Subject: Plug-in mains supply for our new PoE switch

Hello,

Our new network switch powers cameras and phones over their data cables. It has two bays for hot-swap AC power supplies, so that a technician can change one while the other carries the load. We need that supply: 20,000 a year, at 95 euros or less each.

The bay is 74 mm wide and 41 mm high inside, and 185 mm deep from the connector's stop to the switch's face. Nothing but the mains cord may stand more than 30 mm out of the face. The connector takes a circuit-board edge 1.6 mm thick, underside 8 mm above the bay's floor, reaching 8 mm in. It has five centred sections of 15.5, 9.7, 9.7, 9.7 and 12 mm, with 2 mm between them. Seen from the connector, the left wall has a latch slot at mid-height, 15 mm high and 12 mm long. Its front edge is 4.6 mm behind the face. The roof is bare earthed steel, and your case must touch it.

Each bay is rated 920 W at 54.5 V, within 3 %, and two supplies must share the load. Mains is 100 to 240 V through ordinary C13 cords. Please ride through a 10 ms dropout. The face should show whether the output is on.

Cooling air comes from inside the switch at 0 to 50 °C and must leave at the face, at most 20 K warmer. We can accept 100 W of heat per supply.

Swapping must need no tools, and no more than 20 N from a thumb to release. People will tug hard, so allow for a 100 N pull. Please stay under 1.05 kg, as technicians carry several.

It must pass IEC 62368-1 for safety, EN 55032 class A for emissions and IEC 61000-3-2 for mains harmonics.

Regards,
Hardware purchasing

**Design reasoning**

Positions are in millimetres: x from the left wall, y forward from the rear, z up from the floor.

## What the bay and the mains demand

- Output current: 920 W ÷ 54.5 V = 16.9 A.
- Input: at 92 % efficiency, 920 ÷ 0.92 = 1,000 W, so 10 A at 100 V and 80 W of heat.
- Air at the brief's limits: 100 W ÷ (1.1 kg/m³ × 1,005 J/kgK × 20 K) = 4.5 l/s.
- Dropout: 1,000 W × 10 ms = 10 J from storage.
- Handling: 100 N on the handle, or on the latch if someone pulls before releasing it.

The body is 73.5 × 40 × 185 mm. That leaves 0.5 mm of play in width and 1 mm in height.

## Fitting a fan, an inlet and a latch across 73.5 mm

| Choice | Taken | Alternative | Why it loses |
|---|---|---|---|
| Fan | 40 × 40 × 28, standing in cut-outs of floor and cover | 35 mm fan between the sheets | about three quarters of the frontal area |
| Inlet | on its side, flange 24 wide | upright, flange 31 wide | 31 + 40 leaves 0.5 of the 71.5 inside, and the latch needs more |
| Latch | one long spring leaf | leaf rooted at y = 154 | about 70 N to sink the catches 2.1 |
| Case | two L-shaped halves | closed sleeve | no access from above to board screws and earth nut |
| Sheet | 1 mm steel | 1.5 mm | about 40,000 mm² × 0.5 adds 157 g: 1.09 kg |
| Mains stage | boost stage | rectifier and capacitor only | at a power factor near 0.6, about 17 A at 100 V |

Across the face, the latch has x = 0 to 6.3, the inlet's flange 6.3 to 30.3 and the fan 31.2 to 71.2. The fan needs corners of R3, because the sheet's edges pass beside them.

## Turning mains into 54.5 V under a 40 mm roof

The boost stage holds about 400 V. A resonant half bridge puts half of that on an 18 : 5 transformer: 200 ÷ 3.6 = 55.6 V, close to the bus. The output is meant to droop slightly with load so that two supplies share.

The bulk capacitor is 390 µF, 450 V. From 400 to 320 V it gives ½ × 390 µF × (400² − 320²) = 11.2 J. It is 45 long, so it lies flat. Above the board there are 29.4 mm to the cover. The transformer takes 28.3 and the boost choke 28.4, so film lines the cover above them.

The controllers sit on a card of 26 × 24.5 mm that stands upright, which saves main board area.

## Getting heat out through the face

The fan is rated 28 CFM (13 l/s) free and 650 Pa. It draws air through 15 grille windows, with about 900 mm² open below the top bend: 4.5 l/s passes at 5 m/s. Foam under the board blocks most of the lower duct, and a notch in the board leads that air up into the primary sink.

Both sinks are cut from one extrusion, which serves the price. The primary one is 88.5 long with about 0.021 m² of surface. At an assumed 45 W/m²K that is about 1 K/W. Its devices lose up to 48 W, so it reaches about 100 °C in 50 °C air. The boost transistor adds 14 W × 2.1 K/W = 29 K, for a junction near 130 °C. This is an estimate to test.

The primary sink may carry 340 V. It stands 10 mm from the output sink and 1.7 mm from the earthed right wall, with insulating film between.

## One leaf that latches, springs and releases

The leaf is 1.2 × 12.2 half-hard stainless, bending from y = 128.5 with the thumb at about y = 204. With E = 195 GPa, 14 N moves the tab 14 × 75.5³ ÷ (3 × 195,000 × 1.76) = 5.9 mm. The catches stand 2.1 proud and sink about 3. The inlet's flange then stops the leaf. Root stress is 14 × 75.5 ÷ 2.93 = 360 MPa. With 2 N more from the leaf's preset, the section through the rivet's hole at y = 126 sees 16 × 78 ÷ 2.42 = 515 MPa, against a yield of 760.

## Pulling 100 N without blocking the fan

The handle hangs in front of the fan and swings up. With the load at mid-bar and free ends, its 1.5 × 4.6 bar sees 100 × 36.9 ÷ 4 ÷ 1.73 = 535 MPa, under the same yield. Ears bent from the front panel carry it, and three rivets pass the pull to the base.

## Pieces and processes at 20,000 a year

| Piece | Material | Process and what it asks |
|---|---|---|
| Base, cover, front panel | galvanised steel DX51D, 1 mm | progressive dies; one thickness, inside radius 0.8, reliefs at tabs |
| Latch leaf, handle | stainless 304, half-hard | progressive dies, then tumbled; bend radius at least the thickness |
| Earthing spring | stainless 301, 0.15 | progressive die; bend radius 4 × thickness |
| Thumb tab | PC-ABS V0 | moulded over the leaf, keyed by a hole |
| Grip | TPE | moulded over the handle |
| Liner, top liner | PC V0 film, 0.25 | steel-rule die, folded hot |
| Air baffle, label | foam; PET | steel-rule die |
| Main board, control card | four-layer FR4, 1.6 | etched and drilled; gold-plated fingers on the main board |
| Heat sinks | aluminium 6063-T6 | extruded, sawn, drilled, tapped |

The price decides for galvanised strip: it needs no plating or paint after the press. It also decides for a cover held by three hooks, two claws and only two screws.

Bought parts are the fan, C14 inlet, status lamp, connectors, magnetics, semiconductors, capacitors, fuse and fasteners.

## Order of assembly

1. Clinch five standoffs and the earth stud into the base.
2. Rivet the handle to the front panel, and the panel to the base.
3. Slide the latch in through the panel and rivet it; fit lamp, liner and foam.
4. Screw the power devices to their sinks, then build and solder the board.
5. Lower the board beside the left wall's ledge and behind the base's right front cheek, move it 8 mm forward and 2 mm left, and screw it down.
6. Fit the fan, then the earth lug, the wired inlet and its plug.
7. Rivet the earthing spring to the cover and stick in the top liner. Bring the cover in from the right, with its claws under the board, lower it 5 mm, slide it 3.8 mm forward and drive its two screws.
8. Stick on the label.

## Check against the brief

- **Bay: met in height and length; width needs a closer tolerance.** 73.5 × 185, and 40.1 high over the label. ISO 2768-m allows ±0.3 on each width, 0.6 together against 0.5 of play, so the case's width must be held to ±0.2.
- **Connector: met in size; contact to be tested.** Five tongues of the given widths, 1.6 thick, underside at 8, reaching 8 when pushed fully home.
- **Latch slot: met.** Catch faces are 5.6 behind the face, 1 behind the slot's edge; exactly on the edge, tolerances would decide whether they snap in. The 1 mm covers ±0.5 each for case and bay, as ISO 2768-m allows on such lengths, and the 10 mm catches have as much behind them in the 12 mm slot. With all side play against them they still engage 1.6, or 1.1 with both widths at their limits. The cost is 1 of end play at the connector, and 2 at worst, when the board's edge reaches 6 instead of 8; that the contacts still touch there has to be worked out from the connector's drawing and tried in the switch.
- **Roof contact: met.** Four fingers rise about 2 mm free, against a gap of 1.
- **Front projection: met.** 26.5 mm at the thumb tab, 24.5 at the raised handle.
- **Mass: to be tested.** The estimate is 937 g, but the small parts on the board are not modelled.
- **920 W, 54.5 V within 3 %, sharing: to be tested.**
- **C13 cords from 100 V: missed for 10 A cords.** Full load at 100 V draws 10 A, and more if efficiency falls there. The inlet's 15 A UL rating covers it only with cords rated to match. The control card must therefore cap the input at 10 A, which costs output at 100 V if efficiency there is under 92 %, and on mains 10 % low leaves 90 V × 10 A × 0.92 = 828 W. Will the buyer accept that, or supply 15 A cords?
- **10 ms dropout: missed at the low end.** A nominal capacitor gives 11 ms, one 20 % low gives 9. It must become 470 µF, which 20 % low still gives 11.2 × 470 ÷ 390 × 0.8 = 10.8 ms from a steady 400 V. Ripple can start it lower, so the half bridge must be tested at full load to below 320 V; at 25 across, its can grows to about 45 × 470 ÷ 390 = 54 long and reaches the latch leaf's earthed end, where the liner is cut away, so its insulation there, its room and its mass have to be worked out.
- **Output indication: to be tested.** The face has a lamp; that it follows the output must be shown on a working unit.
- **Heat, exhaust rise and 50 °C air: to be tested.** Expected are 80 W and, at 4.5 l/s, 16 K.
- **Release: met.** 14 N from the leaf's bending and about 2 N from its 0.7° set toward the wall make 16 N, against 20 allowed; no tools.
- **100 N pull: to be tested.** The weak place is the panel's web between fan opening and inlet, 4.5 wide. Its bending and twisting under half the pull must be calculated first, and so must the catches and the leaf's single 2 mm rivet, which take all of it if the latch is still closed.
- **Safety, emissions, harmonics: to be tested.** Safety relies on the film beside the live sink.
- **20,000 a year: not shown yet.** Dies, moulds and extrusion suit it, but assembly and testing have still to be timed.
- **Price: not costed.** Quotes must be added up against the 95 euros before release. Served by plain galvanised strip, two cover screws, a one-piece latch spring and one sink profile.

One further hazard is open: nothing forces the technician to pull the cord first. A wide plug blocks the thumb tab, but a slim one may not. The supply would then come out with 54.5 V on bare contacts, so a shortened contact on the board's edge must switch the output off before the power contacts part, yet stay connected through the latch's end play; the buyer has to say which contact is free for it. Neither this contact nor the larger capacitor is in the model that follows, and both hold up its release, as does the buyer's answer on the cords.

design.py (build123d, millimetres) builds the pieces and their assembly, and ends with product, the parts list, where each made piece names the folder of its shop programs. Its other words: bodies: what moves as one, the first standing still; joins: how the copies of a body hold; joints: a tree, each at 0 in the pose drawn; holds_by: the pair that keeps a setting, or hand, or load; stops: copies that meet at the end of a range; cables: drawn only; order: each copy with the way it comes from, and how far; show: about six seconds of the product at work; part_of: the larger machine; limbs: a latch, tab or flap that bends as part of its piece; yearly: how many are made in a year; spec: the ratings, loads, sizes and flows of such a product; aside: pushed off its place meanwhile; tools: tool points with their payload. Part 1 of 2:

FILE: design.py
"""Hot-swap 920 W AC power supply module. The card edge is at y = 0 (rear), the fan at the front, the latch at x = 0 (left)."""

import math
from itertools import pairwise

from build123d import *


# Case
W, L, H = 73.5, 185, 40
T, R = 1, 0.8  # sheet, inside radius of its bends
BEND = T + R
MID = H / 2
GAP, RELIEF, CORNER = 0.2, 1, 0.5  # seams, bend reliefs, corners of the blanks
SLIDE = 3.8  # the cover's travel onto its hooks
LEDGE_W, LEDGE_PAD = 4, 8.2  # the left wall's ledge under the cover, and at its screw
LEDGE_BREAK = (142.6, 161.3)
NOTCH_Y, NOTCH_L, NOTCH_Z = (6.3, 55.5, 128.8), 7.5, 36
HOOK_X, HOOK_STEM, HOOK_TOE, HOOK_Z = 1.4, 3.2, 3.5, (35.2, H - 2 * T - GAP)
CLAW_Y, CLAW_L = (14.7, 94.7), 5.4  # the right wall's claws in the floor
CLAW_REACH, CLAW_TOE = (4, 7.5), 2.5  # the front claw has a toe; the rear one keeps clear of a standoff
LIP_H = 4.5
CHEEK = [(147.5, 0), (147.5, 13.4), (157.3, 13.4), (157.3, 18.6), (170.4, 28.5), (L, 28.5)]  # seam in the right wall
JOGGLE_RUN, LUG_TOP = 1.6, 25  # the cheek's lug behind the cover
TOP_SCREW, SIDE_SCREW = (4.6, 180.3), (152.4, 21)
CASE_THREAD, CASE_HOLE, CASE_SINK, COLLAR_H = 2.5, 2.7, 4, 1
RIVET_D, RIVET_HOLE, RIVET_HEAD = 2, 2.1, 3.3
LEFT_RIVET, RIGHT_RIVET, GRILLE_RIVET = (180.2, 32), (178.3, MID), (5.6, 19)
FLOOR_RIVET = (25.5, 179)
GRILLE_Z, RETURN_H, RETURN_L = 14.2, 10, 9
WINDOW, WINDOW_R, WINDOW_PITCH, WINDOW_Z, WINDOWS = (11, 6.3), 1.2, (13.6, 8.2), 20.8, (5, 3)
WINDOW_WRAP = 50
LABEL_X, LABEL_Y, LABEL_NOTCH, LABEL_T = (4.3, 69.2), (19.5, 114), (6.5, 19.5), 0.1

# Front panel, with the seat of a 40 mm fan and the cut-out of an IEC 60320 C14 inlet
PANEL_Y = L - T
FAN_X, FAN_S, FAN_L, FAN_PITCH = 51.2, 40, 28, 32
FAN_BORE, FAN_HUB, FAN_FLANGE, FAN_HOLE, FAN_POCKET = 38, 23, 3, 3.5, (5, 14)
FAN_BACK = PANEL_Y - FAN_L
FAN_SCREW_D, FAN_SCREW_HOLE, FAN_BOSS = 4, 4.2, 7
GUARD_HUB, GUARD_R, GUARD_FLAT, SPOKE_W, SPOKE_AT, SPOKE_LEAN = 9.2, 19.5, 17.6, 2.2, 35, 28
EAR_ROOT, EAR_W, EAR_L = 18.4, 13.5, 7.1  # the ears are lanced from the guard, and wide enough for the pull
INLET_X, INLET_Z, INLET_CUT, INLET_FLANGE, INLET_DEPTH = 18.3, 23, (20, 27.5), (24, 31, 3), 16
INLET_TAB = (6.3, 8)
LAMP_X, RETAINER_X, LAMP_Z, LAMP_D = 6, 17, 4.2, 4
FLANGE_W, RIGHT_FLANGE_W, FLANGE_PAST = 8, 20, 3.6  # the panel's riveted flanges

# Latch: the leaf bends from its rivet, slides on a guide pin, and stops on the inlet's flange
LEAF_T, LEAF_W, LEAF_Y = 1.2, 12.2, (116, 209.5)
LEAF_RIVET, LEAF_GUIDE = (126, MID - 2), (156.2, MID + 2)
GUIDE_D, GUIDE_L, GUIDE_HOLE = 3, 3.5, 3.5
LEAF_CRANK, LEAF_SET = (191.5, 194.5), 2.6
LEAF_ROOT, LEAF_PRESET = 128.5, 0.7  # set toward the wall by so many degrees
CATCH_Y, CATCH_IN, CATCH_OUT = (169.4, 179.4), 0.3, 2.1  # centred in the bay's slot, 1 clear at each end
CATCH_RAMP, CATCH_SLOT = 6.5, 2 * LEAF_T + 2 * GAP  # a leg to bend the catch by, and room for its radius
LATCH_STOP = INLET_X - INLET_FLANGE[0] / 2
LATCH_SWING = math.degrees(math.atan2(LATCH_STOP - T - LEAF_T, L + INLET_FLANGE[2] - LEAF_ROOT))
TAB_X = T + LEAF_T / 2 + LEAF_SET
TAB_Y, TAB_W, TAB_T, TAB_R = (190, 211.5), 17.5, 3.4, 2.5
TAB_RIBS, RIB_L, RIB_W, RIB_H, RIB_BOW = (199.5, 204, 208.5), 11.5, 2, 0.5, 1.2
TAB_WINDOW = (195.5, 200, MID - 3, MID + 3)
TAB_KEY_Y, TAB_KEY_D = 205, 4  # hole in the leaf that keys the tab

# Handle
PIVOT_Y = 189.7
HANDLE_T, HANDLE_W, HANDLE_CORE, HANDLE_DROP, HANDLE_R = 1.5, 6, 4.6, 17.8, 2
HANDLE_EYE = 6.8  # a web that can be punched
HANDLE_HALF = EAR_ROOT - R + 0.1 + HANDLE_T / 2
SHOULDER_D, SHOULDER_L, GRIP_W, GRIP_T, GRIP_RISE = 2.8, 1.75, 6.4, 4, 5

# Earthing spring; it stands free until the bay's roof presses it
FINGER_X, FINGER_PITCH, FINGER_W, FINGERS = 35.5, 8.8, 4, 4
FINGER_Y, FINGER_RISE, SPRING_T = (131.5, 137, 142), 2, 0.15
SPRING_RIVETS = [(FINGER_X - 9.2, 126.5), (FINGER_X + 9.2, 126.5)]

BOARD_X, BOARD_Y, BOARD_Z, BOARD_T = (2.6, W - 2.6), (0.5, 155), 8, 1.6
TONGUE_TIP, TONGUE_SLOT, TONGUE_W = -8, 2, (15.5, 9.7, 9.7, 9.7, 12)
TONGUE_X = [(W - sum(TONGUE_W)) / 2 + sum(TONGUE_W[:k]) + (k - 2) * TONGUE_SLOT for k in range(5)]
BOARD_TOP = BOARD_Z + BOARD_T
AIR_NOTCH = (58, 43.5, 51.5)  # leads the air from under the board into the primary sink
CHEEK_NOTCH, LEDGE_SHIFT = (69, 147), 2  # the board is lowered beside the ledge, and its corner passes the cheek
POST_IN, POST_D, POST_HOLE = 8.5, 4.2, 3.2  # clinched 6 or more from the floor's edges
POSTS = [(x, y) for y in (6.5, 149.5) for x in (POST_IN, W - POST_IN)] + [(45.5, 83)]  # the middle one
EARTH_STUD, STUD_D, LUG_TURN, LUG_T, LUG_BARREL, LUG_L = (15, 174), 4, -45, 0.75, 3.3, 17
TOOTHED_T, WASHER_T, SINK_WASHER_T = 0.5, 0.4, 0.3
BAFFLE, BAFFLE_T = (3, 62, 90, 100), 10  # foam that the board squeezes; the gap at its right end cools the shunts
LINER_T, LINER_X, LINER_H, LINER_CUT = 0.25, (2.1, W - 2.1), (30, 38.5), 62
FLAP_X, FLAP_Y, FLAP_DROP = (17, 52), (119.5, 146), 3.7  # the top liner's flap under the spring's fingers

# Heat sinks of one profile along the right wall
SINK_X, SINK_BASE, SINK_H = 57.3, 4.5, 27.5
FIN_L, FIN_T, FIN_PITCH, FIN_BANKS = 9, 1, 2.5, ((2.5, 6), (19.5, 4))  # lowest fin and count, under and over the screws
DEVICE_THREAD, FOOT_DRILL, FOOT_TAP = 3, (2.05, 8), 6
DEVICE_Z = 17.25  # the devices' screws above the board
TO220 = (10, 4.7, 2.7, 12.6, 3.3)  # width, thickness, thickness at the screw, length under and over the screw
TO3PFM = (15.6, 5.5, 3.2, 15, 5)
PACKAGES = {"Switch transistor": TO220, "Boost transistor": TO3PFM, "Boost diode": TO220, "Bridge rectifier": (30, 4.6, 3.6, 11, 9), "Output rectifier": TO3PFM}
SWITCH_Y, BOOST_SWITCH_Y, BOOST_DIODE_Y, BRIDGE_Y, RECTIFIER_Y = (61, 73), 86.5, 101, 123, (18.5, 34.5)
PRIMARY_SINK = ((52.5, 141), (*SWITCH_Y, BOOST_SWITCH_Y, BOOST_DIODE_Y, BRIDGE_Y), (58, 130))  # its ends, its devices, its feet
OUTPUT_SINK = ((10.5, 42.5), RECTIFIER_Y, (16, 32))
SINK_FEET = [(SINK_X + SINK_BASE / 2, y) for y in PRIMARY_SINK[2] + OUTPUT_SINK[2]]

# Ferrite parts: base (width, depth, height), core to IEC 63093 (width, depth, height), diameter of the winding
FERRITES = {
    "Transformer": ((32, 34, 3), (32, 22, 25.3), 26.5),
    "Resonant choke": ((20.5, 17.5, 2), (20.5, 14, 20.2), 17),
    "Gate transformer": ((13, 10, 2), (13, 6.2, 12), 9.5),
    "Standby transformer": ((12, 14.4, 2), (10.2, 4.8, 11), 7.5),
}

# Large parts on the board: lead diameter, leads in the order of their pins, places (x, y, turn)
ROW, PQ32_ROW = -3.8, 15.24
SOLDERED = {
    "Transformer": (1.5, [(x, PQ32_ROW) for x in (13.97, 3.81)] + [(x, -PQ32_ROW) for x in (8.89, 3.81, -3.81, 13.97)], [(32.3, 36.5, 0)]),
    "Resonant choke": (1.2, [(0, -6.8), (-8.2, -6.8)], [(39.2, 65.3, 90)]),
    "Gate transformer": (0.6, [(-3.5, 3.5), (3.5, 3.5), (-3, -3.5), (-5.5, -3.5), (5.5, -3.5), (3, -3.5)], [(34.5, 83, 90)]),
    "Standby transformer": (0.6, [(-5, 6), (-1, 6), (3, 6), (5, 6), (3, -6), (-3, -6)], [(9.2, 46.5, 0)]),
    "Boost choke": (1.4, [(0, 11), (4, -11)], [(39.5, 104.5, 0)]),
    "Filter choke": (1.2, [(5, 4.5), (5, -4.5), (-5, 4.5), (-5, -4.5)], [(17.5, 130.3, 0), (40, 136.5, 0)]),
    "Fuse": (0.8, [(-6.5, 0), (0, 0)], [(29.6, 151.5, 90)]),
    "Bulk capacitor": (1, [(-5, -24.1), (5, -24.1)], [(15.5, 88.3, 0)]),
    "Switch transistor": (0.8, [(ROW, 2.54), (ROW - 4, 0), (ROW, -2.54)], [(SINK_X, y, 0) for y in SWITCH_Y]),
    "Boost transistor": (1.3, [(ROW, 5.45), (ROW, 0), (ROW, -5.45)], [(SINK_X, BOOST_SWITCH_Y, 0)]),
    "Boost diode": (0.8, [(ROW, 2.54), (ROW, -2.54)], [(SINK_X, BOOST_DIODE_Y, 0)]),
    "Bridge rectifier": (1.1, [(ROW, y) for y in (12.5, 2.5, -5, -12.5)], [(SINK_X, BRIDGE_Y, 0)]),
    "Output rectifier": (1.3, [(ROW, 5.45), (ROW, -5.45)], [(SINK_X, y, 0) for y in RECTIFIER_Y]),
    "Mains header": (1.5, [(3.96, 0), (-3.96, 0)], [(20, 150.5, 0)]),
    "Control header": (0.6, [(x, -1) for x in range(-7, 8, 2)] + [(x, 1) for x in (-7, -5, -3, 3, 5, 7)], [(20.5, 60.3, 0)]),
    "Test header": (0.5, [(x, y) for x in range(-9, 10, 2) for y in (-1, 1)], [(26.5, 5.5, 0)]),
}
LEAD_PLAY, LEAD_OUT = 0.3, 1.2
CONTROL_CARD, CARD_BACK, CARD_PIN_Z = (-17, 9, 0, 24.5), 2.4, 3  # the upright card's edges and face, from its header
CARD_HOLES = [(x, CARD_PIN_Z + y) for x, y in SOLDERED["Control header"][1]]
MAINS_BODY, MAINS_BASE, MAINS_LOCK, MAINS_POST, MAINS_MATED = (12.6, 8), 3.2, 7.4, 10.9, 17.6  # Hirose DF63R, three ways
MAINS_PEG, MAINS_PEG_HOLE = (5.46, -3.25), 1.6
FAN_PLUG, LAMP_PLUG = (7.4, 35.8), (13.7, 35.4)

UP = (Align.CENTER, Align.CENTER, Align.MIN)
DOWN = (Align.CENTER, Align.CENTER, Align.MAX)


def across(y):
    """The plane at y on which x and z are drawn; it extrudes toward the front with a negative amount."""
    return Plane.XZ.offset(-y)


def area(u0, u1, v0, v1, r=0):
    """A rectangle between its edges."""
    with BuildSketch() as sketch:
        with Locations(((u0 + u1) / 2, (v0 + v1) / 2)):
            RectangleRounded(abs(u1 - u0), abs(v1 - v0), r) if r else Rectangle(abs(u1 - u0), abs(v1 - v0))
    return sketch.sketch


def block(x0, x1, y0, y1, z0, z1):
    """A box between its faces."""
    with BuildPart() as box:
        with BuildSketch(Plane.XY.offset(z0)):
            add(area(x0, x1, y0, y1))
        extrude(amount=z1 - z0)
    return box.part


def folded(plane, line, width, t=T, r=R):
    """A strip of sheet along its middle line, bent at each corner."""
    points = [Vector(point) for point in line]
    normals = [(b - a).normalized().cross(Vector(0, 0, t / 2)) for a, b in pairwise(points)]
    mitres = [normals[0], *[(m + n) / (1 + 4 * m.dot(n) / t**2) for m, n in pairwise(normals)], normals[-1]]
    with BuildPart() as strip:
        with BuildSketch(plane):
            Polygon(*[p + m for p, m in zip(points, mitres)], *[p - m for p, m in zip(points, mitres)][::-1], align=None)
        extrude(amount=width, dir=[abs(c) for c in plane.z_dir])
        for point, mitre, (m, n) in zip(points[1:], mitres[1:], pairwise(normals)):
            outward = mitre * math.copysign(1, m.cross(n).Z)
            for corner, radius in ((point + outward, r + t), (point - outward, r)):
                fillet(strip.edges().filter_by(Axis((0, 0, 0), plane.z_dir)).sort_by_distance(plane.from_local_coords(corner))[0], radius)
    return strip.part


def countersink(hole, head):
    """The room of a 90 degree countersunk hole through one sheet, under z = 0."""
    with BuildPart() as room:
        Cylinder(hole / 2, T, align=DOWN)
        Cone(hole / 2, head / 2, (head - hole) / 2, align=DOWN)
    return room.part


def on_left(y, z):
    return Location((0, y, z), (0, -90, 0))


def on_right(y, z):
    return Location((W, y, z), (0, 90, 0))


def on_top(x, y):
    return Location((x, y, H))


def on_floor(x, y):
    return Location((x, y, 0), (180, 0, 0))


def on_front(x, z):
    return Location((x, L, z), (-90, 0, 0))


INSIDE = Location((0, 0, -2 * T), (180, 0, 0))  # from the outer face of two sheets to the inner one
FAN_HOLES = [(FAN_X + u * FAN_PITCH / 2, MID + v * FAN_PITCH / 2) for u in (-1, 1) for v in (-1, 1)]
FAN_ROOM = (FAN_X - FAN_S / 2 - GAP, W - BEND - T, FAN_BACK - 2 * GAP, L + 2)  # it leaves the bends a leg, beside the fan's round corners
CLAW_ROOMS = [(y - SLIDE - GAP, y + CLAW_L + GAP) for y in CLAW_Y]
LIP_X, TOE_X = W - T - 0.05, W - CLAW_REACH[1]
LIPS = [(CLAW_ROOMS[0][1] + CORNER, CLAW_ROOMS[1][0] - RELIEF), (CLAW_ROOMS[1][1] + CORNER, CHEEK[0][0] - 2)]
LUG_Y = (CHEEK[1][0] + GAP, CHEEK[2][0] - 1)


def make_base():
    with BuildPart() as base:
        # floor, left wall and ledge
        add(folded(across(0), [(W - T - GAP, T / 2), (T / 2, T / 2), (T / 2, H - 1.5 * T), (LEDGE_PAD, H - 1.5 * T)], L))
        with BuildSketch(Plane.XY.offset(H)):
            add(area(LEDGE_W, W, -1, TOP_SCREW[1] - 4.5, CORNER))
        extrude(amount=-BEND - T, mode=Mode.SUBTRACT)
        with BuildSketch(Plane.YZ):
            add(area(-1, T + GAP, GRILLE_Z, H))
            for y0, y1 in ((-1, BEND + GAP), LEDGE_BREAK, (PANEL_Y - GAP, L + 1)):
                add(area(y0, y1, H - T - BEND, H))
            for y in NOTCH_Y:
                add(area(y, y + NOTCH_L, NOTCH_Z, H + 1, CORNER))
        extrude(amount=LEDGE_PAD, mode=Mode.SUBTRACT)
        # slots for the cover's claws; lips inside its wall, whose toes hold the claws down
        with BuildSketch():
            for y0, y1 in LIPS:
                add(area(LIP_X - BEND - CORNER, W, y0 - RELIEF, y1 + RELIEF))
            add(area(W - BEND - CORNER, W, LIPS[1][1], L))
            for (y0, y1), reach in zip(CLAW_ROOMS, CLAW_REACH):
                add(area(W - reach - GAP, W, y0, y1, CORNER))
            add(area(TOE_X - GAP, TOE_X + CLAW_TOE + 0.1, CLAW_ROOMS[1][0], CLAW_ROOMS[1][1] + HOOK_TOE, CORNER))
        extrude(amount=T, mode=Mode.SUBTRACT)
        for (y0, y1), claw in zip(LIPS, CLAW_Y):
            add(folded(across(y0), [(LIP_X - 3, T / 2), (LIP_X - T / 2, T / 2), (LIP_X - T / 2, LIP_H)], y1 - y0))
            add(block(LIP_X - T, LIP_X, claw + CLAW_L - SLIDE + 2 * GAP, y0, BEND + 0.1, LIP_H))
        # right cheek, and its joggled lug
        add(folded(across(LUG_Y[0]), [(W - 3, T / 2), (W - T / 2, T / 2), (W - T / 2, 3)], L - LUG_Y[0]))
        joggle_z = CHEEK[1][1] - JOGGLE_RUN - CORNER
        with BuildSketch(Plane.YZ.offset(W - T)):
            Polygon((LUG_Y[0], 3), (L, 3), *[(y, z - GAP) for y, z in CHEEK[:2:-1]], (CHEEK[2][0], joggle_z - 1.5), (LUG_Y[0], joggle_z - 1.5), align=None)
        extrude(amount=T)
        add(folded(across(LUG_Y[0]), [(W - T / 2, 3), (W - T / 2, joggle_z), (W - 1.5 * T, joggle_z + JOGGLE_RUN), (W - 1.5 * T, LUG_TOP)], LUG_Y[1] - LUG_Y[0]))
        # cut-out for the fan, holes for the standoffs and the earth stud
        with BuildSketch():
            add(area(*FAN_ROOM, CORNER))
            with Locations(*POSTS):
                Circle(POST_D / 2)
            with Locations(EARTH_STUD):
                Circle(STUD_D / 2)
        extrude(amount=T, mode=Mode.SUBTRACT)
        # slots for the catches
        with BuildSketch(Plane.YZ):
            for side in (-1, 1):
                edge = MID + side * (LEAF_W / 2 + 0.3)
                add(area(CATCH_Y[0] - GAP, CATCH_Y[1] + GAP, edge, edge - side * CATCH_SLOT, 0.3))
        extrude(amount=T, mode=Mode.SUBTRACT)
        with Locations(*[on_left(*at) for at in (LEFT_RIVET, LEAF_RIVET, LEAF_GUIDE)], on_right(*RIGHT_RIVET), on_floor(*FLOOR_RIVET)):
            add(countersink(RIVET_HOLE, RIVET_HEAD), mode=Mode.SUBTRACT)
        # extruded and tapped collars
        with Locations(on_top(*TOP_SCREW) * Pos(Z=-T), on_right(*SIDE_SCREW) * Pos(Z=-T)):
            Cylinder((CASE_THREAD + T) / 2, T + COLLAR_H, align=DOWN)
            Cylinder(CASE_THREAD / 2, T + COLLAR_H, align=DOWN, mode=Mode.SUBTRACT)
    return base.part

def make_cover():
    top, wall, edge = H - T / 2, W - T / 2, 0.6
    with BuildPart() as cover:
        # top and right wall
        add(folded(across(BEND + GAP), [(edge, top), (wall, top), (wall, 0)], L - BEND - GAP))
        add(block(W - T, W, T + GAP, BEND + GAP, 0, H - BEND - CORNER))
        add(block(W - T, W, 0, BEND, 0, GRILLE_Z - GAP))
        with BuildSketch(Plane.YZ.offset(W - T)):
            Polygon(*[(y - GAP * (y < L), z) for y, z in CHEEK], (L, 0), align=None)
            for y in CLAW_Y:
                add(area(y - RELIEF, y + CLAW_L + RELIEF, 0, BEND + CORNER))
        extrude(amount=T, both=True, mode=Mode.SUBTRACT)
        # claws that lie in the floor
        for y, reach in zip(CLAW_Y, CLAW_REACH):
            add(folded(across(y), [(wall, 3), (wall, T / 2), (W - reach, T / 2)], CLAW_L))
        add(block(TOE_X, TOE_X + CLAW_TOE, CLAW_Y[1], CLAW_Y[1] + CLAW_L + HOOK_TOE, 0, T))
        # grille, with its return flange inside the wall
        grille_x = (T + GAP, W - T - BEND - CORNER)
        add(folded(Plane.YZ.offset(grille_x[0]), [(3, top), (T / 2, top), (T / 2, GRILLE_Z)], grille_x[1] - grille_x[0]))
        add(block(grille_x[1], W - T - GAP, 0, T, GRILLE_Z + RETURN_H + RELIEF, H - BEND - RELIEF))
        add(folded(Plane.XY.offset(GRILLE_Z), [(W - 5, T / 2), (wall - T - 0.03, T / 2), (wall - T - 0.03, RETURN_L)], RETURN_H))
        with BuildSketch(across(0)):
            with Locations((W / 2, WINDOW_Z + WINDOW_PITCH[1])):
                with GridLocations(*WINDOW_PITCH, *WINDOWS):
                    RectangleRounded(*WINDOW, WINDOW_R)
            add(area(0, W, H - BEND, H + 2), mode=Mode.SUBTRACT)
        extrude(amount=-BEND, mode=Mode.SUBTRACT)
        with BuildSketch(*[Plane.YZ.offset(W / 2 + k * WINDOW_PITCH[0]) for k in range(-2, 3)]):  # the top row runs on into the bend
            Polygon((BEND, H - BEND), (-1, H - BEND), (-1, H - BEND + (BEND + 1) * math.tan(math.radians(WINDOW_WRAP))), align=None)
        extrude(amount=WINDOW[0] / 2, both=True, mode=Mode.SUBTRACT)
        # cut-outs for fan, inlet's snap, spring fingers and hooks
        with BuildSketch(Plane.XY.offset(H)):
            add(area(*FAN_ROOM, CORNER))
            add(area(INLET_X - 2.5, INLET_X + 2.5, L - 2, L + 1, CORNER))
            with Locations((FINGER_X, (FINGER_Y[0] + FINGER_Y[2]) / 2)):
                with GridLocations(FINGER_PITCH, 0, FINGERS, 1):
                    RectangleRounded(FINGER_W + 1, FINGER_Y[2] - FINGER_Y[0] + 2, CORNER)
            for y in NOTCH_Y:
                add(area(-1, HOOK_X + BEND + CORNER, y + NOTCH_L - HOOK_STEM - 0.1 - RELIEF, y + NOTCH_L + HOOK_TOE + RELIEF, CORNER))
        extrude(amount=-T, mode=Mode.SUBTRACT)
        # hooks, whose toes lie under the ledge
        low, high = HOOK_Z
        for y in NOTCH_Y:
            y += NOTCH_L - 0.1
            add(folded(across(y - HOOK_STEM), [(5, top), (HOOK_X + T / 2, top), (HOOK_X + T / 2, low)], HOOK_STEM))
            with BuildSketch(Plane.YZ.offset(HOOK_X)):
                Polygon((y, low), (y + HOOK_TOE, low), (y + HOOK_TOE, high - 0.6), (y + HOOK_TOE - 1.5, high), (y, high), align=None)
            extrude(amount=T)
        with Locations(on_top(*TOP_SCREW), on_right(*SIDE_SCREW)):
            add(countersink(CASE_HOLE, CASE_SINK), mode=Mode.SUBTRACT)
        with Locations(*[on_top(*at) for at in SPRING_RIVETS], on_right(*GRILLE_RIVET)):
            add(countersink(RIVET_HOLE, RIVET_HEAD), mode=Mode.SUBTRACT)
        with Locations(on_right(*GRILLE_RIVET)):
            Cylinder(RIVET_HOLE / 2, 3 * T, align=DOWN, mode=Mode.SUBTRACT)
    return cover.part


def make_front_panel():
    face = L - T / 2
    with BuildSketch() as openings:
        Circle(GUARD_R)
        Rectangle(2 * EAR_ROOT, 2 * GUARD_FLAT, mode=Mode.INTERSECT)
        Circle(GUARD_HUB, mode=Mode.SUBTRACT)
        with PolarLocations(GUARD_HUB, 4, SPOKE_AT):
            Rectangle(2 * GUARD_R - 14, SPOKE_W, rotation=SPOKE_LEAN, mode=Mode.SUBTRACT)
        fillet([v for v in openings.vertices() if math.hypot(v.X, v.Y) < GUARD_HUB + 0.1], 1)
        for side in (-1, 1):
            add(area(side * (EAR_ROOT - 3), side * EAR_ROOT, -EAR_W / 2 - RELIEF, EAR_W / 2 + RELIEF))
    with BuildPart() as panel:
        with BuildSketch(across(L)):
            add(area(T + 0.05, W - T - 0.05, T + 0.05, H - T - 0.05, 1))
            add(area(FAN_ROOM[0] + GAP, FAN_ROOM[1] - GAP, 0, H, CORNER))
            with Locations((FAN_X, MID)):
                add(mirror(openings.sketch, Plane.YZ, mode=Mode.PRIVATE), mode=Mode.SUBTRACT)
            with Locations(*FAN_HOLES):
                Circle(FAN_SCREW_HOLE / 2, mode=Mode.SUBTRACT)
            with Locations((INLET_X, INLET_Z)):
                RectangleRounded(*INLET_CUT, 1.5, mode=Mode.SUBTRACT)
            with Locations((LAMP_X, LAMP_Z), (RETAINER_X, LAMP_Z)):
                Circle(LAMP_D / 2, mode=Mode.SUBTRACT)
            add(area(-1, LATCH_STOP, MID - LEAF_W / 2 - 0.5, MID + LEAF_W / 2 + 0.5, CORNER), mode=Mode.SUBTRACT)
            # reliefs at the flanges
            reach, half = T + BEND + CORNER, FLANGE_W / 2 + RELIEF
            add(area(0, reach, MID, LEFT_RIVET[1] + half), mode=Mode.SUBTRACT)
            add(area(W - T - BEND, W, MID - RIGHT_FLANGE_W / 2 - RELIEF, MID + RIGHT_FLANGE_W / 2 + RELIEF), mode=Mode.SUBTRACT)
            add(area(FLOOR_RIVET[0] - half, FLOOR_RIVET[0] + half, 0, reach), mode=Mode.SUBTRACT)
        extrude(amount=T)
        for (y, z), x, root, width in ((LEFT_RIVET, 1.5 * T, 4, FLANGE_W), (RIGHT_RIVET, W - 1.5 * T, W - 3, RIGHT_FLANGE_W)):
            add(folded(Plane.XY.offset(z - width / 2), [(root, face), (x, face), (x, y - FLANGE_PAST)], width))
        add(folded(Plane.YZ.offset(FLOOR_RIVET[0] - FLANGE_W / 2), [(face, 4), (face, 1.5 * T), (FLOOR_RIVET[1] - FLANGE_PAST, 1.5 * T)], FLANGE_W))
        with Locations(on_left(*LEFT_RIVET), on_right(*RIGHT_RIVET), on_floor(*FLOOR_RIVET)):
            Cylinder(RIVET_HOLE / 2, 2 * T, align=DOWN, mode=Mode.SUBTRACT)
        with Locations(on_right(*RIGHT_RIVET) * INSIDE):
            add(countersink(RIVET_HOLE, RIVET_HEAD), mode=Mode.SUBTRACT)
        # ears for the handle
        for side in (-1, 1):
            x = FAN_X + side * (EAR_ROOT - R - T / 2)
            add(folded(Plane.XY.offset(MID - EAR_W / 2), [(FAN_X + side * (EAR_ROOT + 0.6), face), (x, face), (x, L + EAR_L)], EAR_W))
        fillet(panel.edges().filter_by(Axis.X).group_by(Axis.Y)[-1], 3)
        with BuildSketch(Plane.YZ):
            with Locations((PIVOT_Y, MID)):
                Circle(RIVET_HOLE / 2)
        extrude(amount=W, mode=Mode.SUBTRACT)
    return panel.part


def make_latch_leaf():
    x, low, high = T + LEAF_T / 2, MID - LEAF_W / 2, MID + LEAF_W / 2
    web = LEAF_W / 2 - 2 * LEAF_T
    with BuildPart() as leaf:
        add(folded(Plane.XY.offset(low), [(x, LEAF_Y[0]), (x, LEAF_CRANK[0]), (TAB_X, LEAF_CRANK[1]), (TAB_X, LEAF_Y[1])], LEAF_W, LEAF_T, LEAF_T))
        fillet(leaf.edges().filter_by(Axis.X).group_by(Axis.Y)[0] + leaf.edges().filter_by(Axis.X).group_by(Axis.Y)[-1], 1.5)
        with BuildSketch(Plane.YZ):
            for side in (-1, 1):
                add(area(CATCH_Y[0] - RELIEF, CATCH_Y[1] + RELIEF, MID + side * web, MID + side * LEAF_W, 0.4))
            for at, d in ((LEAF_RIVET, RIVET_HOLE), (LEAF_GUIDE, GUIDE_HOLE), ((TAB_KEY_Y, MID), TAB_KEY_D)):
                with Locations(at):
                    Circle(d / 2)
        extrude(amount=TAB_X + 1, mode=Mode.SUBTRACT)
        # two catches, ramped toward the rear
        add(folded(across(CATCH_Y[0]), [(-CATCH_OUT, low + LEAF_T / 2), (x, low + LEAF_T / 2), (x, high - LEAF_T / 2), (-CATCH_OUT, high - LEAF_T / 2)], CATCH_Y[1] - CATCH_Y[0], LEAF_T, LEAF_T))
        with BuildSketch():
            Polygon((CATCH_IN, CATCH_Y[0]), (-CATCH_OUT, CATCH_Y[0] + CATCH_RAMP), (-CATCH_OUT, CATCH_Y[0]), align=None)
        extrude(amount=H, mode=Mode.SUBTRACT)
    return leaf.part


def make_thumb_tab():
    """Moulded over the leaf's end."""
    with BuildPart() as tab:
        with BuildSketch(Plane.YZ.offset(TAB_X)):
            add(area(*TAB_Y, MID - TAB_W / 2, MID + TAB_W / 2, TAB_R))
        extrude(amount=TAB_T / 2, both=True, taper=2)
        fillet(tab.edges().group_by(Axis.X)[0] + tab.edges().group_by(Axis.X)[-1], 0.5)
        with BuildSketch(Plane.YZ.offset(TAB_X - TAB_T / 2)):
            for y in TAB_RIBS:
                with BuildLine(mode=Mode.PRIVATE) as rib:
                    ThreePointArc((y - RIB_BOW, MID - RIB_L / 2), (y, MID), (y - RIB_BOW, MID + RIB_L / 2))
                SlotArc(rib.edge(), RIB_W)
        extrude(amount=-RIB_H)
        with BuildSketch(Plane.XY.offset(MID)):  # the pad behind the leaf's crank
            Polygon((T + LEAF_T / 2, TAB_Y[0]), (TAB_X, TAB_Y[0]), (TAB_X, LEAF_CRANK[1]), (T + LEAF_T / 2, LEAF_CRANK[0]), align=None)
        extrude(amount=LEAF_W / 2, both=True)
        with BuildSketch(Plane.YZ.offset(TAB_X + TAB_T / 2)):
            add(area(*TAB_WINDOW, 0.5))
        extrude(amount=-(TAB_T - LEAF_T) / 2, mode=Mode.SUBTRACT)
        add(make_latch_leaf(), mode=Mode.SUBTRACT)
    return tab.part


def make_handle():
    """About its pivot, hanging."""
    with BuildPart() as handle:
        add(folded(across(-HANDLE_EYE), [(-HANDLE_HALF, HANDLE_EYE), (-HANDLE_HALF, -HANDLE_DROP), (HANDLE_HALF, -HANDLE_DROP), (HANDLE_HALF, HANDLE_EYE)], 2 * HANDLE_EYE, HANDLE_T, HANDLE_R))
        with BuildSketch(Plane.YZ):
            Circle(HANDLE_EYE / 2)
            add(area(-HANDLE_W / 2, HANDLE_W / 2, GRIP_RISE - HANDLE_DROP, 0))
            add(area(-HANDLE_CORE / 2, HANDLE_CORE / 2, -MID, 0))
            Circle(SHOULDER_D / 2 + 0.1, mode=Mode.SUBTRACT)
        extrude(amount=W / 2, both=True, mode=Mode.INTERSECT)
    return handle.part


def make_grip():
    """Moulded over the handle's bar."""
    top = GRIP_RISE - HANDLE_DROP
    with BuildPart() as grip:
        add(folded(across(-GRIP_W / 2), [(-HANDLE_HALF, top), (-HANDLE_HALF, -HANDLE_DROP), (HANDLE_HALF, -HANDLE_DROP), (HANDLE_HALF, top)], GRIP_W, GRIP_T, HANDLE_R - (GRIP_T - HANDLE_T) / 2))
        sides = grip.faces().filter_by(Axis.Y).edges()
        fillet([edge for edge in sides if edge.center().Z < top - 0.1], 1.2)
        add(make_handle(), mode=Mode.SUBTRACT)
    return grip.part


def make_earthing_spring():
    z, (foot, peak, tip) = H - T - SPRING_T / 2, FINGER_Y
    half = ((FINGERS - 1) * FINGER_PITCH + FINGER_W) / 2
    y = SPRING_RIVETS[0][1]
    with BuildPart() as spring:
        with BuildSketch(Plane.XY.offset(H - T)):
            add(area(FINGER_X - half - 1, FINGER_X + half + 1, y - 3, y + 2.5, CORNER))
            with Locations(*SPRING_RIVETS):
                Circle(RIVET_HOLE / 2, mode=Mode.SUBTRACT)
        extrude(amount=-SPRING_T)
        for k in range(FINGERS):
            add(folded(Plane.YZ.offset(FINGER_X - half + k * FINGER_PITCH), [(y + 2, z), (foot, z), (peak, H + FINGER_RISE), (tip, H - T / 2)], FINGER_W, SPRING_T, 4 * SPRING_T))
    return spring.part


def make_label():
    with BuildPart() as label:
        with BuildSketch() as outline:
            add(area(*LABEL_X, *LABEL_Y))
            add(area(0, LABEL_X[0] + LABEL_NOTCH[0], LABEL_Y[1] - LABEL_NOTCH[1], L), mode=Mode.SUBTRACT)
            fillet(outline.vertices(), 1)
        extrude(amount=LABEL_T)
    return label.part


def make_liner():
    x0, x1, z = LINER_X[0] + LINER_T / 2, LINER_X[1] - LINER_T / 2, T + LINER_T / 2
    with BuildPart() as liner:
        add(folded(across(1), [(x0, LINER_H[0]), (x0, z), (x1, z), (x1, LINER_H[1])], BOARD_Y[1] - 1, LINER_T, 2 * LINER_T))
        # room for the latch, the claws, the grille's flange, the cheek's lug and the standoffs
        add(block(0, LATCH_STOP, LEAF_Y[0] - 1, L, MID - LEAF_W / 2 - 1, H), mode=Mode.SUBTRACT)
        for y0, y1 in ((0, CLAW_ROOMS[0][1]), CLAW_ROOMS[1]):
            add(block(LINER_CUT, W, y0 - 0.5, y1 + HOOK_TOE + 0.5, 0, BOARD_Z - 0.5), mode=Mode.SUBTRACT)
        for y0, y1 in ((0, RETURN_L + 1), (LUG_Y[0] - 1, L)):
            add(block(LINER_CUT, W, y0, y1, 0, H), mode=Mode.SUBTRACT)
        with Locations(*POSTS[::2]):
            Cylinder(POST_D / 2 + 0.4, 2 * T, align=UP, mode=Mode.SUBTRACT)
    return liner.part


def make_top_liner():
    """Its flap hangs free under the earthing spring, and shuts the fingers' windows off from the mains filter."""
    (x0, x1), (root, tip), z = FLAP_X, FLAP_Y, LINER_T / 2
    with BuildPart() as liner:
        with BuildSketch():
            add(area(LEDGE_W + 1, LINER_X[1], 3, root - 1, 2))
            add(area(x1 + 3, LINER_X[1], 3, PRIMARY_SINK[0][1] + 3, 2))
        extrude(amount=LINER_T)
        add(folded(Plane.YZ.offset(x0), [(root - 3, z), (root, z), (tip, z - FLAP_DROP)], x1 - x0, LINER_T, 4 * LINER_T))
    return liner.part


def make_air_baffle():
    with BuildPart() as baffle:
        with BuildSketch():
            add(area(*BAFFLE, 2))
        extrude(amount=BAFFLE_T)
    return baffle.part


def places(piece, z=BOARD_TOP):
    """Where the copies of a soldered part stand."""
    return [Location((x, y, z), turn) for x, y, turn in SOLDERED[piece][2]]


MAINS_PEG_AT = (places("Mains header", 0)[0] * Pos(MAINS_PEG)).position


def make_main_board():
    with BuildPart() as board:
        with BuildSketch() as outline:
            add(area(*BOARD_X, *BOARD_Y))
            for x, w in zip(TONGUE_X, TONGUE_W):
                add(area(x, x + w, TONGUE_TIP, BOARD_Y[0]))
            add(area(AIR_NOTCH[0], W, *AIR_NOTCH[1:]), mode=Mode.SUBTRACT)
            add(area(CHEEK_NOTCH[0], W, CHEEK_NOTCH[1], L), mode=Mode.SUBTRACT)
            fillet(outline.vertices(), 0.8)
            with Locations(*POSTS):
                Circle(POST_HOLE / 2, mode=Mode.SUBTRACT)
            with Locations(*SINK_FEET):
                Circle(CASE_HOLE / 2, mode=Mode.SUBTRACT)
            with Locations(MAINS_PEG_AT):
                Circle(MAINS_PEG_HOLE / 2, mode=Mode.SUBTRACT)
            for piece, (d, pins, _) in SOLDERED.items():
                with Locations(*places(piece, 0)), Locations(*pins):
                    Circle((d + LEAD_PLAY) / 2, mode=Mode.SUBTRACT)
        extrude(amount=BOARD_T)
    return board.part


def make_control_card():
    """Flat; its x runs to the right and its y upward."""
    with BuildPart() as board:
        with BuildSketch():
            add(area(*CONTROL_CARD, 1))
            with Locations(*CARD_HOLES):
                Circle((SOLDERED["Control header"][0] + LEAD_PLAY) / 2, mode=Mode.SUBTRACT)
        extrude(amount=BOARD_T)
    return board.part


def sink_section():
    """The extruded profile in x and z, from the face that the devices lie on."""
    with BuildSketch() as section:
        add(area(0, SINK_BASE, 0, SINK_H))
        with Locations(*[(SINK_BASE + FIN_L / 2, z + k * FIN_PITCH) for z, count in FIN_BANKS for k in range(count)]):
            Rectangle(FIN_L, FIN_T)
        fillet(section.vertices(), 0.45)
    return section.sketch


def heat_sink(ends, devices, feet):
    with BuildPart() as sink:
        with BuildSketch(across(ends[1])):
            add(sink_section())
        extrude(amount=ends[1] - ends[0])
        with BuildSketch(Plane.YZ), Locations(*[(y, DEVICE_Z) for y in devices]):
            Circle(DEVICE_THREAD / 2)
        extrude(amount=SINK_BASE, mode=Mode.SUBTRACT)
        with Locations(*[(SINK_BASE / 2, y) for y in feet]):
            Cylinder(CASE_THREAD / 2, FOOT_TAP, align=UP, mode=Mode.SUBTRACT)
            Cylinder(FOOT_DRILL[0] / 2, FOOT_DRILL[1], align=UP, mode=Mode.SUBTRACT)
    return sink.part


def make_primary_sink():
    return heat_sink(*PRIMARY_SINK)


def make_output_sink():
    return heat_sink(*OUTPUT_SINK)


# Bought parts


def leads(piece, rise):
    """A soldered part's leads, from under the board to a height above it."""
    d, pins, _ = SOLDERED[piece]
    with BuildPart() as wires:
        with BuildSketch(Plane.XY.offset(rise)), Locations(*pins):
            Circle(d / 2)
        extrude(amount=-rise - BOARD_T - LEAD_OUT)
    return wires.part


def make_device(piece):
    """An insulated power package with formed leads, its back on x = 0."""
    width, body, tab, under, over = PACKAGES[piece]
    foot = DEVICE_Z - under
    with BuildPart() as device:
        add(block(-tab, 0, -width / 2, width / 2, foot, DEVICE_Z + over))
        add(block(-body, 0, -width / 2, width / 2, foot, DEVICE_Z - 3.5))
        add(leads(piece, foot))
        for x, y in SOLDERED[piece][1]:
            add(block(x - 0.4, ROW, y - 0.4, y + 0.4, foot, foot + 0.6))
        with BuildSketch(Plane.YZ), Locations((0, DEVICE_Z)):
            Circle(3.2 / 2)
        extrude(amount=-tab, mode=Mode.SUBTRACT)
    return device.part


def make_ferrite(piece):
    """A winding between two ferrite halves, on a base with pins."""
    base, (width, depth, height), coil = FERRITES[piece]
    with BuildPart() as part:
        Box(*base, align=UP)
        with Locations((0, 0, base[2] + height / 2)):
            Box(width, depth, height)
            Box(coil + 0.8, depth, height * 0.65, mode=Mode.SUBTRACT)
            Cylinder(coil / 2, height * 0.65)
        add(leads(piece, 1))
    return part.part

def make_toroid(piece, d, width, turn=0):
    """A wound ring that stands on a base plate."""
    with BuildPart() as choke:
        with Locations(Location((0, 0, 0), turn)):
            with Locations(Location((0, 0, d / 2 + 0.4), (90, 0, 0))):
                Cylinder(d / 2, width)
                Cylinder(d / 6, width, mode=Mode.SUBTRACT)
            fillet(choke.edges().filter_by(GeomType.CIRCLE), d / 7)
            Box(d - 3, width, 1.5, align=UP)
        add(leads(piece, 1))
    return choke.part


def make_bulk_capacitor(d=25, length=45):
    with BuildPart() as capacitor:
        with Locations(Location((0, 0, d / 2), (90, 0, 0))):
            Cylinder(d / 2, length)
        fillet(capacitor.edges().filter_by(GeomType.CIRCLE), 1)
        add(leads("Bulk capacitor", d / 2))
        for x, y in SOLDERED["Bulk capacitor"][1]:
            add(block(x - 0.6, x + 0.6, y - 0.6, 0, d / 2 - 0.5, d / 2 + 0.5))
    return capacitor.part


def make_fuse(d=5.4, length=21):
    """Upright, with one lead folded down beside it."""
    wire, ((x, _), _), _ = SOLDERED["Fuse"]
    with BuildPart() as fuse:
        Cylinder(d / 2, length, align=UP)
        fillet(fuse.edges().filter_by(GeomType.CIRCLE), 0.8)
        add(leads("Fuse", length + 1))
        add(block(x - wire / 2, wire / 2, -wire / 2, wire / 2, length + 1, length + 1 + wire))
    return fuse.part


def make_control_header():
    d, pins, _ = SOLDERED["Control header"]
    with BuildPart() as header:
        add(block(pins[0][0] - 1, pins[-1][0] + 1, -CARD_BACK, 2, 0, CARD_PIN_Z + 2))
        add(leads("Control header", 0))
        with BuildSketch(Plane.XZ), Locations(*CARD_HOLES):
            Circle(d / 2)
        extrude(amount=CARD_BACK + BOARD_T + 0.5)
    return header.part


def make_mains_header():
    front = MAINS_BODY[1] / 2
    with BuildPart() as header:
        Box(*MAINS_BODY, MAINS_BASE, align=UP)
        add(leads("Mains header", MAINS_POST))
        with Locations(MAINS_PEG):
            Cylinder(MAINS_PEG_HOLE / 2 - 0.1, BOARD_T, align=DOWN)
        with BuildSketch(Plane.YZ):  # the wall with its locking ramp
            Polygon((front - 2, MAINS_BASE), (front - 1, MAINS_BASE), (front - 1, MAINS_LOCK), (front - 0.3, MAINS_LOCK), (front - 1, MAINS_LOCK + 2), (front - 2, MAINS_LOCK + 2), align=None)
        extrude(amount=3, both=True)
    return header.part


def make_mains_plug():
    half, front = MAINS_BODY[0] / 2, MAINS_BODY[1] / 2
    with BuildPart() as plug:
        add(block(-half, half, -front, front - 2.1, MAINS_BASE, MAINS_MATED))
        add(block(-2.5, 2.5, front - 2.1, front + 0.8, MAINS_LOCK - 1.5, MAINS_MATED - 1))  # locking lever
        add(block(-half, half, front - 2.1, front - 0.2, MAINS_LOCK - 0.05, MAINS_MATED - 2), mode=Mode.SUBTRACT)
        add(block(-half, half, front - 2.1, front - 0.9, MAINS_BASE, MAINS_LOCK), mode=Mode.SUBTRACT)
        add(leads("Mains header", MAINS_POST + 1), mode=Mode.SUBTRACT)
    return plug.part


def make_test_header():
    """Hangs under the board."""
    d, pins, _ = SOLDERED["Test header"]
    with BuildPart() as header:
        add(block(pins[0][0] - 1, pins[-1][0] + 1, -2, 2, -BOARD_T - 1.5, -BOARD_T))
        with BuildSketch(Plane.XY.offset(LEAD_OUT)), Locations(*pins):
            Circle(d / 2)
        extrude(amount=-LEAD_OUT - BOARD_T - 5.5)
    return header.part


def make_fan_frame():
    """The outlet face lies on z = 0, and the frame under it."""
    with BuildPart() as frame:
        with BuildSketch():
            RectangleRounded(FAN_S, FAN_S, 3)
            Circle(FAN_BORE / 2, mode=Mode.SUBTRACT)
            with GridLocations(FAN_PITCH, FAN_PITCH, 2, 2):
                Circle(FAN_HOLE / 2, mode=Mode.SUBTRACT)
        extrude(amount=-FAN_L)
        chamfer(frame.faces().sort_by(Axis.Z)[-1].outer_wire().edges(), 0.5)
        with BuildSketch(Plane.XY.offset(-FAN_FLANGE)):
            with GridLocations(sum(FAN_POCKET), 0, 2, 1):
                Rectangle(FAN_POCKET[1] - FAN_POCKET[0], FAN_S)
            Circle(FAN_S / 2 - 0.2, mode=Mode.SUBTRACT)
            with GridLocations(FAN_PITCH, FAN_PITCH, 2, 2):
                Circle(FAN_BOSS / 2, mode=Mode.SUBTRACT)
        extrude(amount=2 * FAN_FLANGE - FAN_L, mode=Mode.SUBTRACT)
        with BuildSketch():
            Circle(FAN_HUB / 2)
            with PolarLocations((FAN_HUB + FAN_BORE) / 4, 4, 50):
                Rectangle((FAN_BORE - FAN_HUB) / 2 + 1, 2)
        extrude(amount=-FAN_FLANGE)
    return frame.part


def make_fan_rotor():
    low, high, tip = 1 - FAN_L, -FAN_FLANGE - 0.4, FAN_BORE / 2 - 0.5
    middle = (low + high) / 2
    with BuildPart() as blade:
        for r, lean in ((FAN_HUB / 2 - 2.5, 60), (tip + 1, 45)):
            with BuildSketch(Plane.YZ.offset(r)), Locations((0, middle)):
                Rectangle(20, 1, rotation=lean)
        loft()
        Cylinder(tip, 2 * FAN_L, mode=Mode.INTERSECT)
    with BuildPart() as rotor:
        with Locations((0, 0, middle)):
            Cylinder(FAN_HUB / 2, high - low)
        fillet(rotor.edges().group_by(Axis.Z)[0], 2)
        with PolarLocations(0, 5):
            add(blade.part)
    return rotor.part


def make_inlet():
    """IEC 60320 C14. The flange's back lies on z = 0, the earth pin toward -x."""
    floor = INLET_FLANGE[2] - 17
    with BuildPart() as inlet:
        with BuildSketch():
            RectangleRounded(*INLET_FLANGE[:2], 2)
        extrude(amount=INLET_FLANGE[2])
        with BuildSketch():
            RectangleRounded(INLET_CUT[0] - 0.4, INLET_CUT[1] - 0.4, 2)
        extrude(amount=-INLET_DEPTH)
        with BuildSketch(Plane.XY.offset(floor)) as recess:
            Rectangle(16.3, 24.3)
            chamfer(recess.vertices().group_by(Axis.X)[0], 4.7)
        extrude(amount=17, mode=Mode.SUBTRACT)
        for x, y, length in ((2, -7, 12), (2, 7, 12), (-2, 0, 15)):
            add(block(x - 2, x + 2, y - 1, y + 1, floor, floor + length))
            add(block(x - INLET_TAB[0] / 2, x + INLET_TAB[0] / 2, y - 0.4, y + 0.4, -INLET_DEPTH - INLET_TAB[1], floor))
        for side in (-1, 1):  # snaps
            edge = INLET_CUT[1] / 2
            with BuildSketch(Plane.YZ):
                Polygon((side * (edge - 0.5), -T - 0.1), (side * (edge + 1), -T - 0.1), (side * (edge - 0.5), -T - 7), align=None)
            extrude(amount=4, both=True)
    return inlet.part


def make_status_led():
    """Pushed in from inside, until its collar seats and its lens snaps out behind the panel's face."""
    with BuildPart() as led:
        Cylinder(LAMP_D / 2 + 0.3, 1.6, align=UP)
        fillet(led.edges().group_by(Axis.Z)[-1], 1.4)
        Cylinder(LAMP_D / 2 - 0.05, 7, align=DOWN)
        with Locations((0, 0, -T - 0.05)):
            Cylinder(LAMP_D / 2 + 0.6, 1, align=DOWN)
    return led.part


def make_earth_stud():
    with BuildPart() as stud:
        Cylinder(STUD_D / 2, 8, align=UP)
    return stud.part


def make_earth_lug():
    with BuildPart() as lug:
        with BuildSketch():
            Circle(8 / 2)
            add(area(0, 6.8, -1.4, 1.4))
            Circle(4.3 / 2, mode=Mode.SUBTRACT)
        extrude(amount=LUG_T)
        with BuildSketch(Plane.YZ.offset(6.2)), Locations((0, LUG_BARREL / 2)):
            Circle(LUG_BARREL / 2)
            Circle(LUG_BARREL / 2 - LUG_T, mode=Mode.SUBTRACT)
        extrude(amount=4.8)
    return lug.part


def make_lug_sleeve(length=10):
    with BuildPart() as sleeve:
        with BuildSketch(Plane.YZ.offset(LUG_L - length)), Locations((0, LUG_BARREL / 2)):
            Circle(4.3 / 2)
            Circle(LUG_BARREL / 2 + 0.03, mode=Mode.SUBTRACT)
        extrude(amount=length)
        fillet(sleeve.edges().group_by(Axis.X)[-1].sort_by(SortBy.RADIUS)[-1], 0.2)
    return sleeve.part


def make_earth_nut():
    with BuildPart() as nut:
        with BuildSketch():
            RegularPolygon(7 / 2, 6, major_radius=False)
            Circle(STUD_D / 2, mode=Mode.SUBTRACT)
        extrude(amount=3.2)
    return nut.part


def make_ring(outer, inner, height):
    with BuildPart() as ring:
        Cylinder(outer / 2, height, align=UP)
        Hole(inner / 2)
    return ring.part


def make_screw(d, length, head, height=0):
    """A cross-recessed screw: with a pan head of that height, or countersunk."""
    with BuildPart() as screw:
        Cylinder(d / 2, length, align=DOWN)
        if height:
            Cylinder(head / 2, height, align=UP)
            fillet(screw.edges().group_by(Axis.Z)[-1], height / 2)
        else:
            Cone(CASE_HOLE / 2, head / 2, (head - CASE_HOLE) / 2, align=DOWN)
        with BuildSketch(Plane.XY.offset(height)):
            Rectangle(head * 0.5, head / 8)
            Rectangle(head / 8, head * 0.5)
        extrude(amount=-head / 5, mode=Mode.SUBTRACT)
    return screw.part


def make_rivet(grip):
    """A countersunk tubular rivet, as set."""
    with BuildPart() as rivet:
        Cone(RIVET_HOLE / 2, RIVET_HEAD / 2, (RIVET_HEAD - RIVET_HOLE) / 2, align=DOWN)
        Cylinder(RIVET_D / 2, grip, align=DOWN)
        with Locations((0, 0, -grip)):
            Cylinder(3 / 2, 0.35, align=DOWN)
        Hole(0.6)
    return rivet.part


def make_cheek_rivet():
    """Set flush at both ends, to clear the fan."""
    with BuildPart() as rivet:
        with Locations(Location(), INSIDE):
            Cone(RIVET_HOLE / 2, RIVET_HEAD / 2, (RIVET_HEAD - RIVET_HOLE) / 2, align=DOWN)
        Cylinder(RIVET_D / 2, 2 * T, align=DOWN)
        Hole(0.6)
    return rivet.part


def make_guide_pin():
    """A shouldered rivet, as set in the wall's countersink."""
    with BuildPart() as pin:
        add(make_rivet(T))
        with Locations((0, 0, -T)):
            Cylinder(GUIDE_D / 2, GUIDE_L, align=DOWN)
    return pin.part


def make_shoulder_rivet():
    """As set; the shoulder seats on the ear at z = 0."""
    with BuildPart() as rivet:
        for d, z, length in ((5, SHOULDER_L, 0.6), (SHOULDER_D, 0, SHOULDER_L), (RIVET_D, -T, T), (3.2, -T - 0.6, 0.6)):
            with Locations((0, 0, z)):
                Cylinder(d / 2, length, align=UP)
    return rivet.part


PIVOT = (FAN_X, PIVOT_Y, MID)
FAN_SCREW_HEAD = PIVOT_Y - GRIP_W / 2 - L
DEVICE_SEATS = [at * Location((-tab, 0, DEVICE_Z), (0, -90, 0)) for piece, (_, _, tab, _, _) in PACKAGES.items() for at in places(piece)]
BOARD_SEATS = [Location((*at, BOARD_TOP)) for at in POSTS]
SINK_SEATS = [Location((*at, BOARD_Z), (180, 0, 0)) for at in SINK_FEET]
LUG_SEAT = Location((*EARTH_STUD, T + TOOTHED_T), LUG_TURN)

if __name__ == "__main__":
    fan = on_front(FAN_X, MID) * Pos(Z=-T)
    sinks = Location((SINK_X, 0, BOARD_TOP))
    assembly = Compound(children=[
        Location() * make_base(),  # Base-1
        Location() * make_cover(),  # Cover-1
        Location() * make_front_panel(),  # Front panel-1
        Location() * make_latch_leaf(),  # Latch leaf-1
        Location() * make_thumb_tab(),  # Thumb tab-1
        Location(PIVOT) * make_handle(),  # Handle-1
        Location(PIVOT) * make_grip(),  # Grip-1
        Location() * make_earthing_spring(),  # Earthing spring-1
        Location((0, 0, H)) * make_label(),  # Label-1
        Location() * make_liner(),  # Liner-1
        Location((0, 0, H - T - LINER_T)) * make_top_liner(),  # Top liner-1
        Location((0, 0, BOARD_Z)) * make_main_board(),  # Main board-1
        Location((0, 0, T + LINER_T)) * make_air_baffle(),  # Air baffle-1
        places("Control header")[0] * Location(Plane.XZ.offset(CARD_BACK)) * make_control_card(),  # Control card-1
        sinks * make_primary_sink(),  # Primary sink-1
        sinks * make_output_sink(),  # Output sink-1
        places("Control header")[0] * make_control_header(),  # Control header-1
        places("Mains header")[0] * make_mains_header(),  # Mains header-1
        places("Mains header")[0] * make_mains_plug(),  # Mains plug-1
        places("Test header")[0] * make_test_header(),  # Test header-1
        places("Transformer")[0] * make_ferrite("Transformer"),  # Transformer-1
        places("Resonant choke")[0] * make_ferrite("Resonant choke"),  # Resonant choke-1
        places("Gate transformer")[0] * make_ferrite("Gate transformer"),  # Gate transformer-1
        places("Standby transformer")[0] * make_ferrite("Standby transformer"),  # Standby transformer-1
        places("Boost choke")[0] * make_toroid("Boost choke", 28, 18, 90),  # Boost choke-1
        *[at * make_toroid("Filter choke", 22, 12) for at in places("Filter choke")],  # Filter choke
        places("Fuse")[0] * make_fuse(),  # Fuse-1
        places("Bulk capacitor")[0] * make_bulk_capacitor(),  # Bulk capacitor-1
        *[at * make_device("Switch transistor") for at in places("Switch transistor")],  # Switch transistor
        places("Boost transistor")[0] * make_device("Boost transistor"),  # Boost transistor-1
        places("Boost diode")[0] * make_device("Boost diode"),  # Boost diode-1
        places("Bridge rectifier")[0] * make_device("Bridge rectifier"),  # Bridge rectifier-1
        *[at * make_device("Output rectifier") for at in places("Output rectifier")],  # Output rectifier
        fan * make_fan_frame(),  # Fan frame-1
        fan * make_fan_rotor(),  # Fan rotor-1
        on_front(INLET_X, INLET_Z) * make_inlet(),  # Inlet-1
        on_front(LAMP_X, LAMP_Z) * make_status_led(),  # Status LED-1
        Location(EARTH_STUD) * make_earth_stud(),  # Earth stud-1
        LUG_SEAT * make_earth_lug(),  # Earth lug-1
        LUG_SEAT * make_lug_sleeve(),  # Lug sleeve-1
        *[LUG_SEAT * Pos(Z=z) * make_ring(8, 4.3, TOOTHED_T) for z in (-TOOTHED_T, LUG_T)],  # Toothed washer
        LUG_SEAT * Pos(Z=LUG_T + TOOTHED_T) * make_earth_nut(),  # Earth nut-1
        *[Location(at) * make_ring(POST_D, 3, BOARD_Z) for at in POSTS],  # Standoff
        *[at * make_ring(6, 3.2, WASHER_T) for at in BOARD_SEATS + DEVICE_SEATS],  # Spring washer
        *[at * make_ring(5.5, 2.8, SINK_WASHER_T) for at in SINK_SEATS],  # Sink washer
        *[at * Pos(Z=WASHER_T) * make_screw(3, 6, 5.6, 2.4) for at in BOARD_SEATS],  # Board screw
        *[at * Pos(Z=WASHER_T) * make_screw(DEVICE_THREAD, 8, 5.6, 2.4) for at in DEVICE_SEATS],  # Device screw
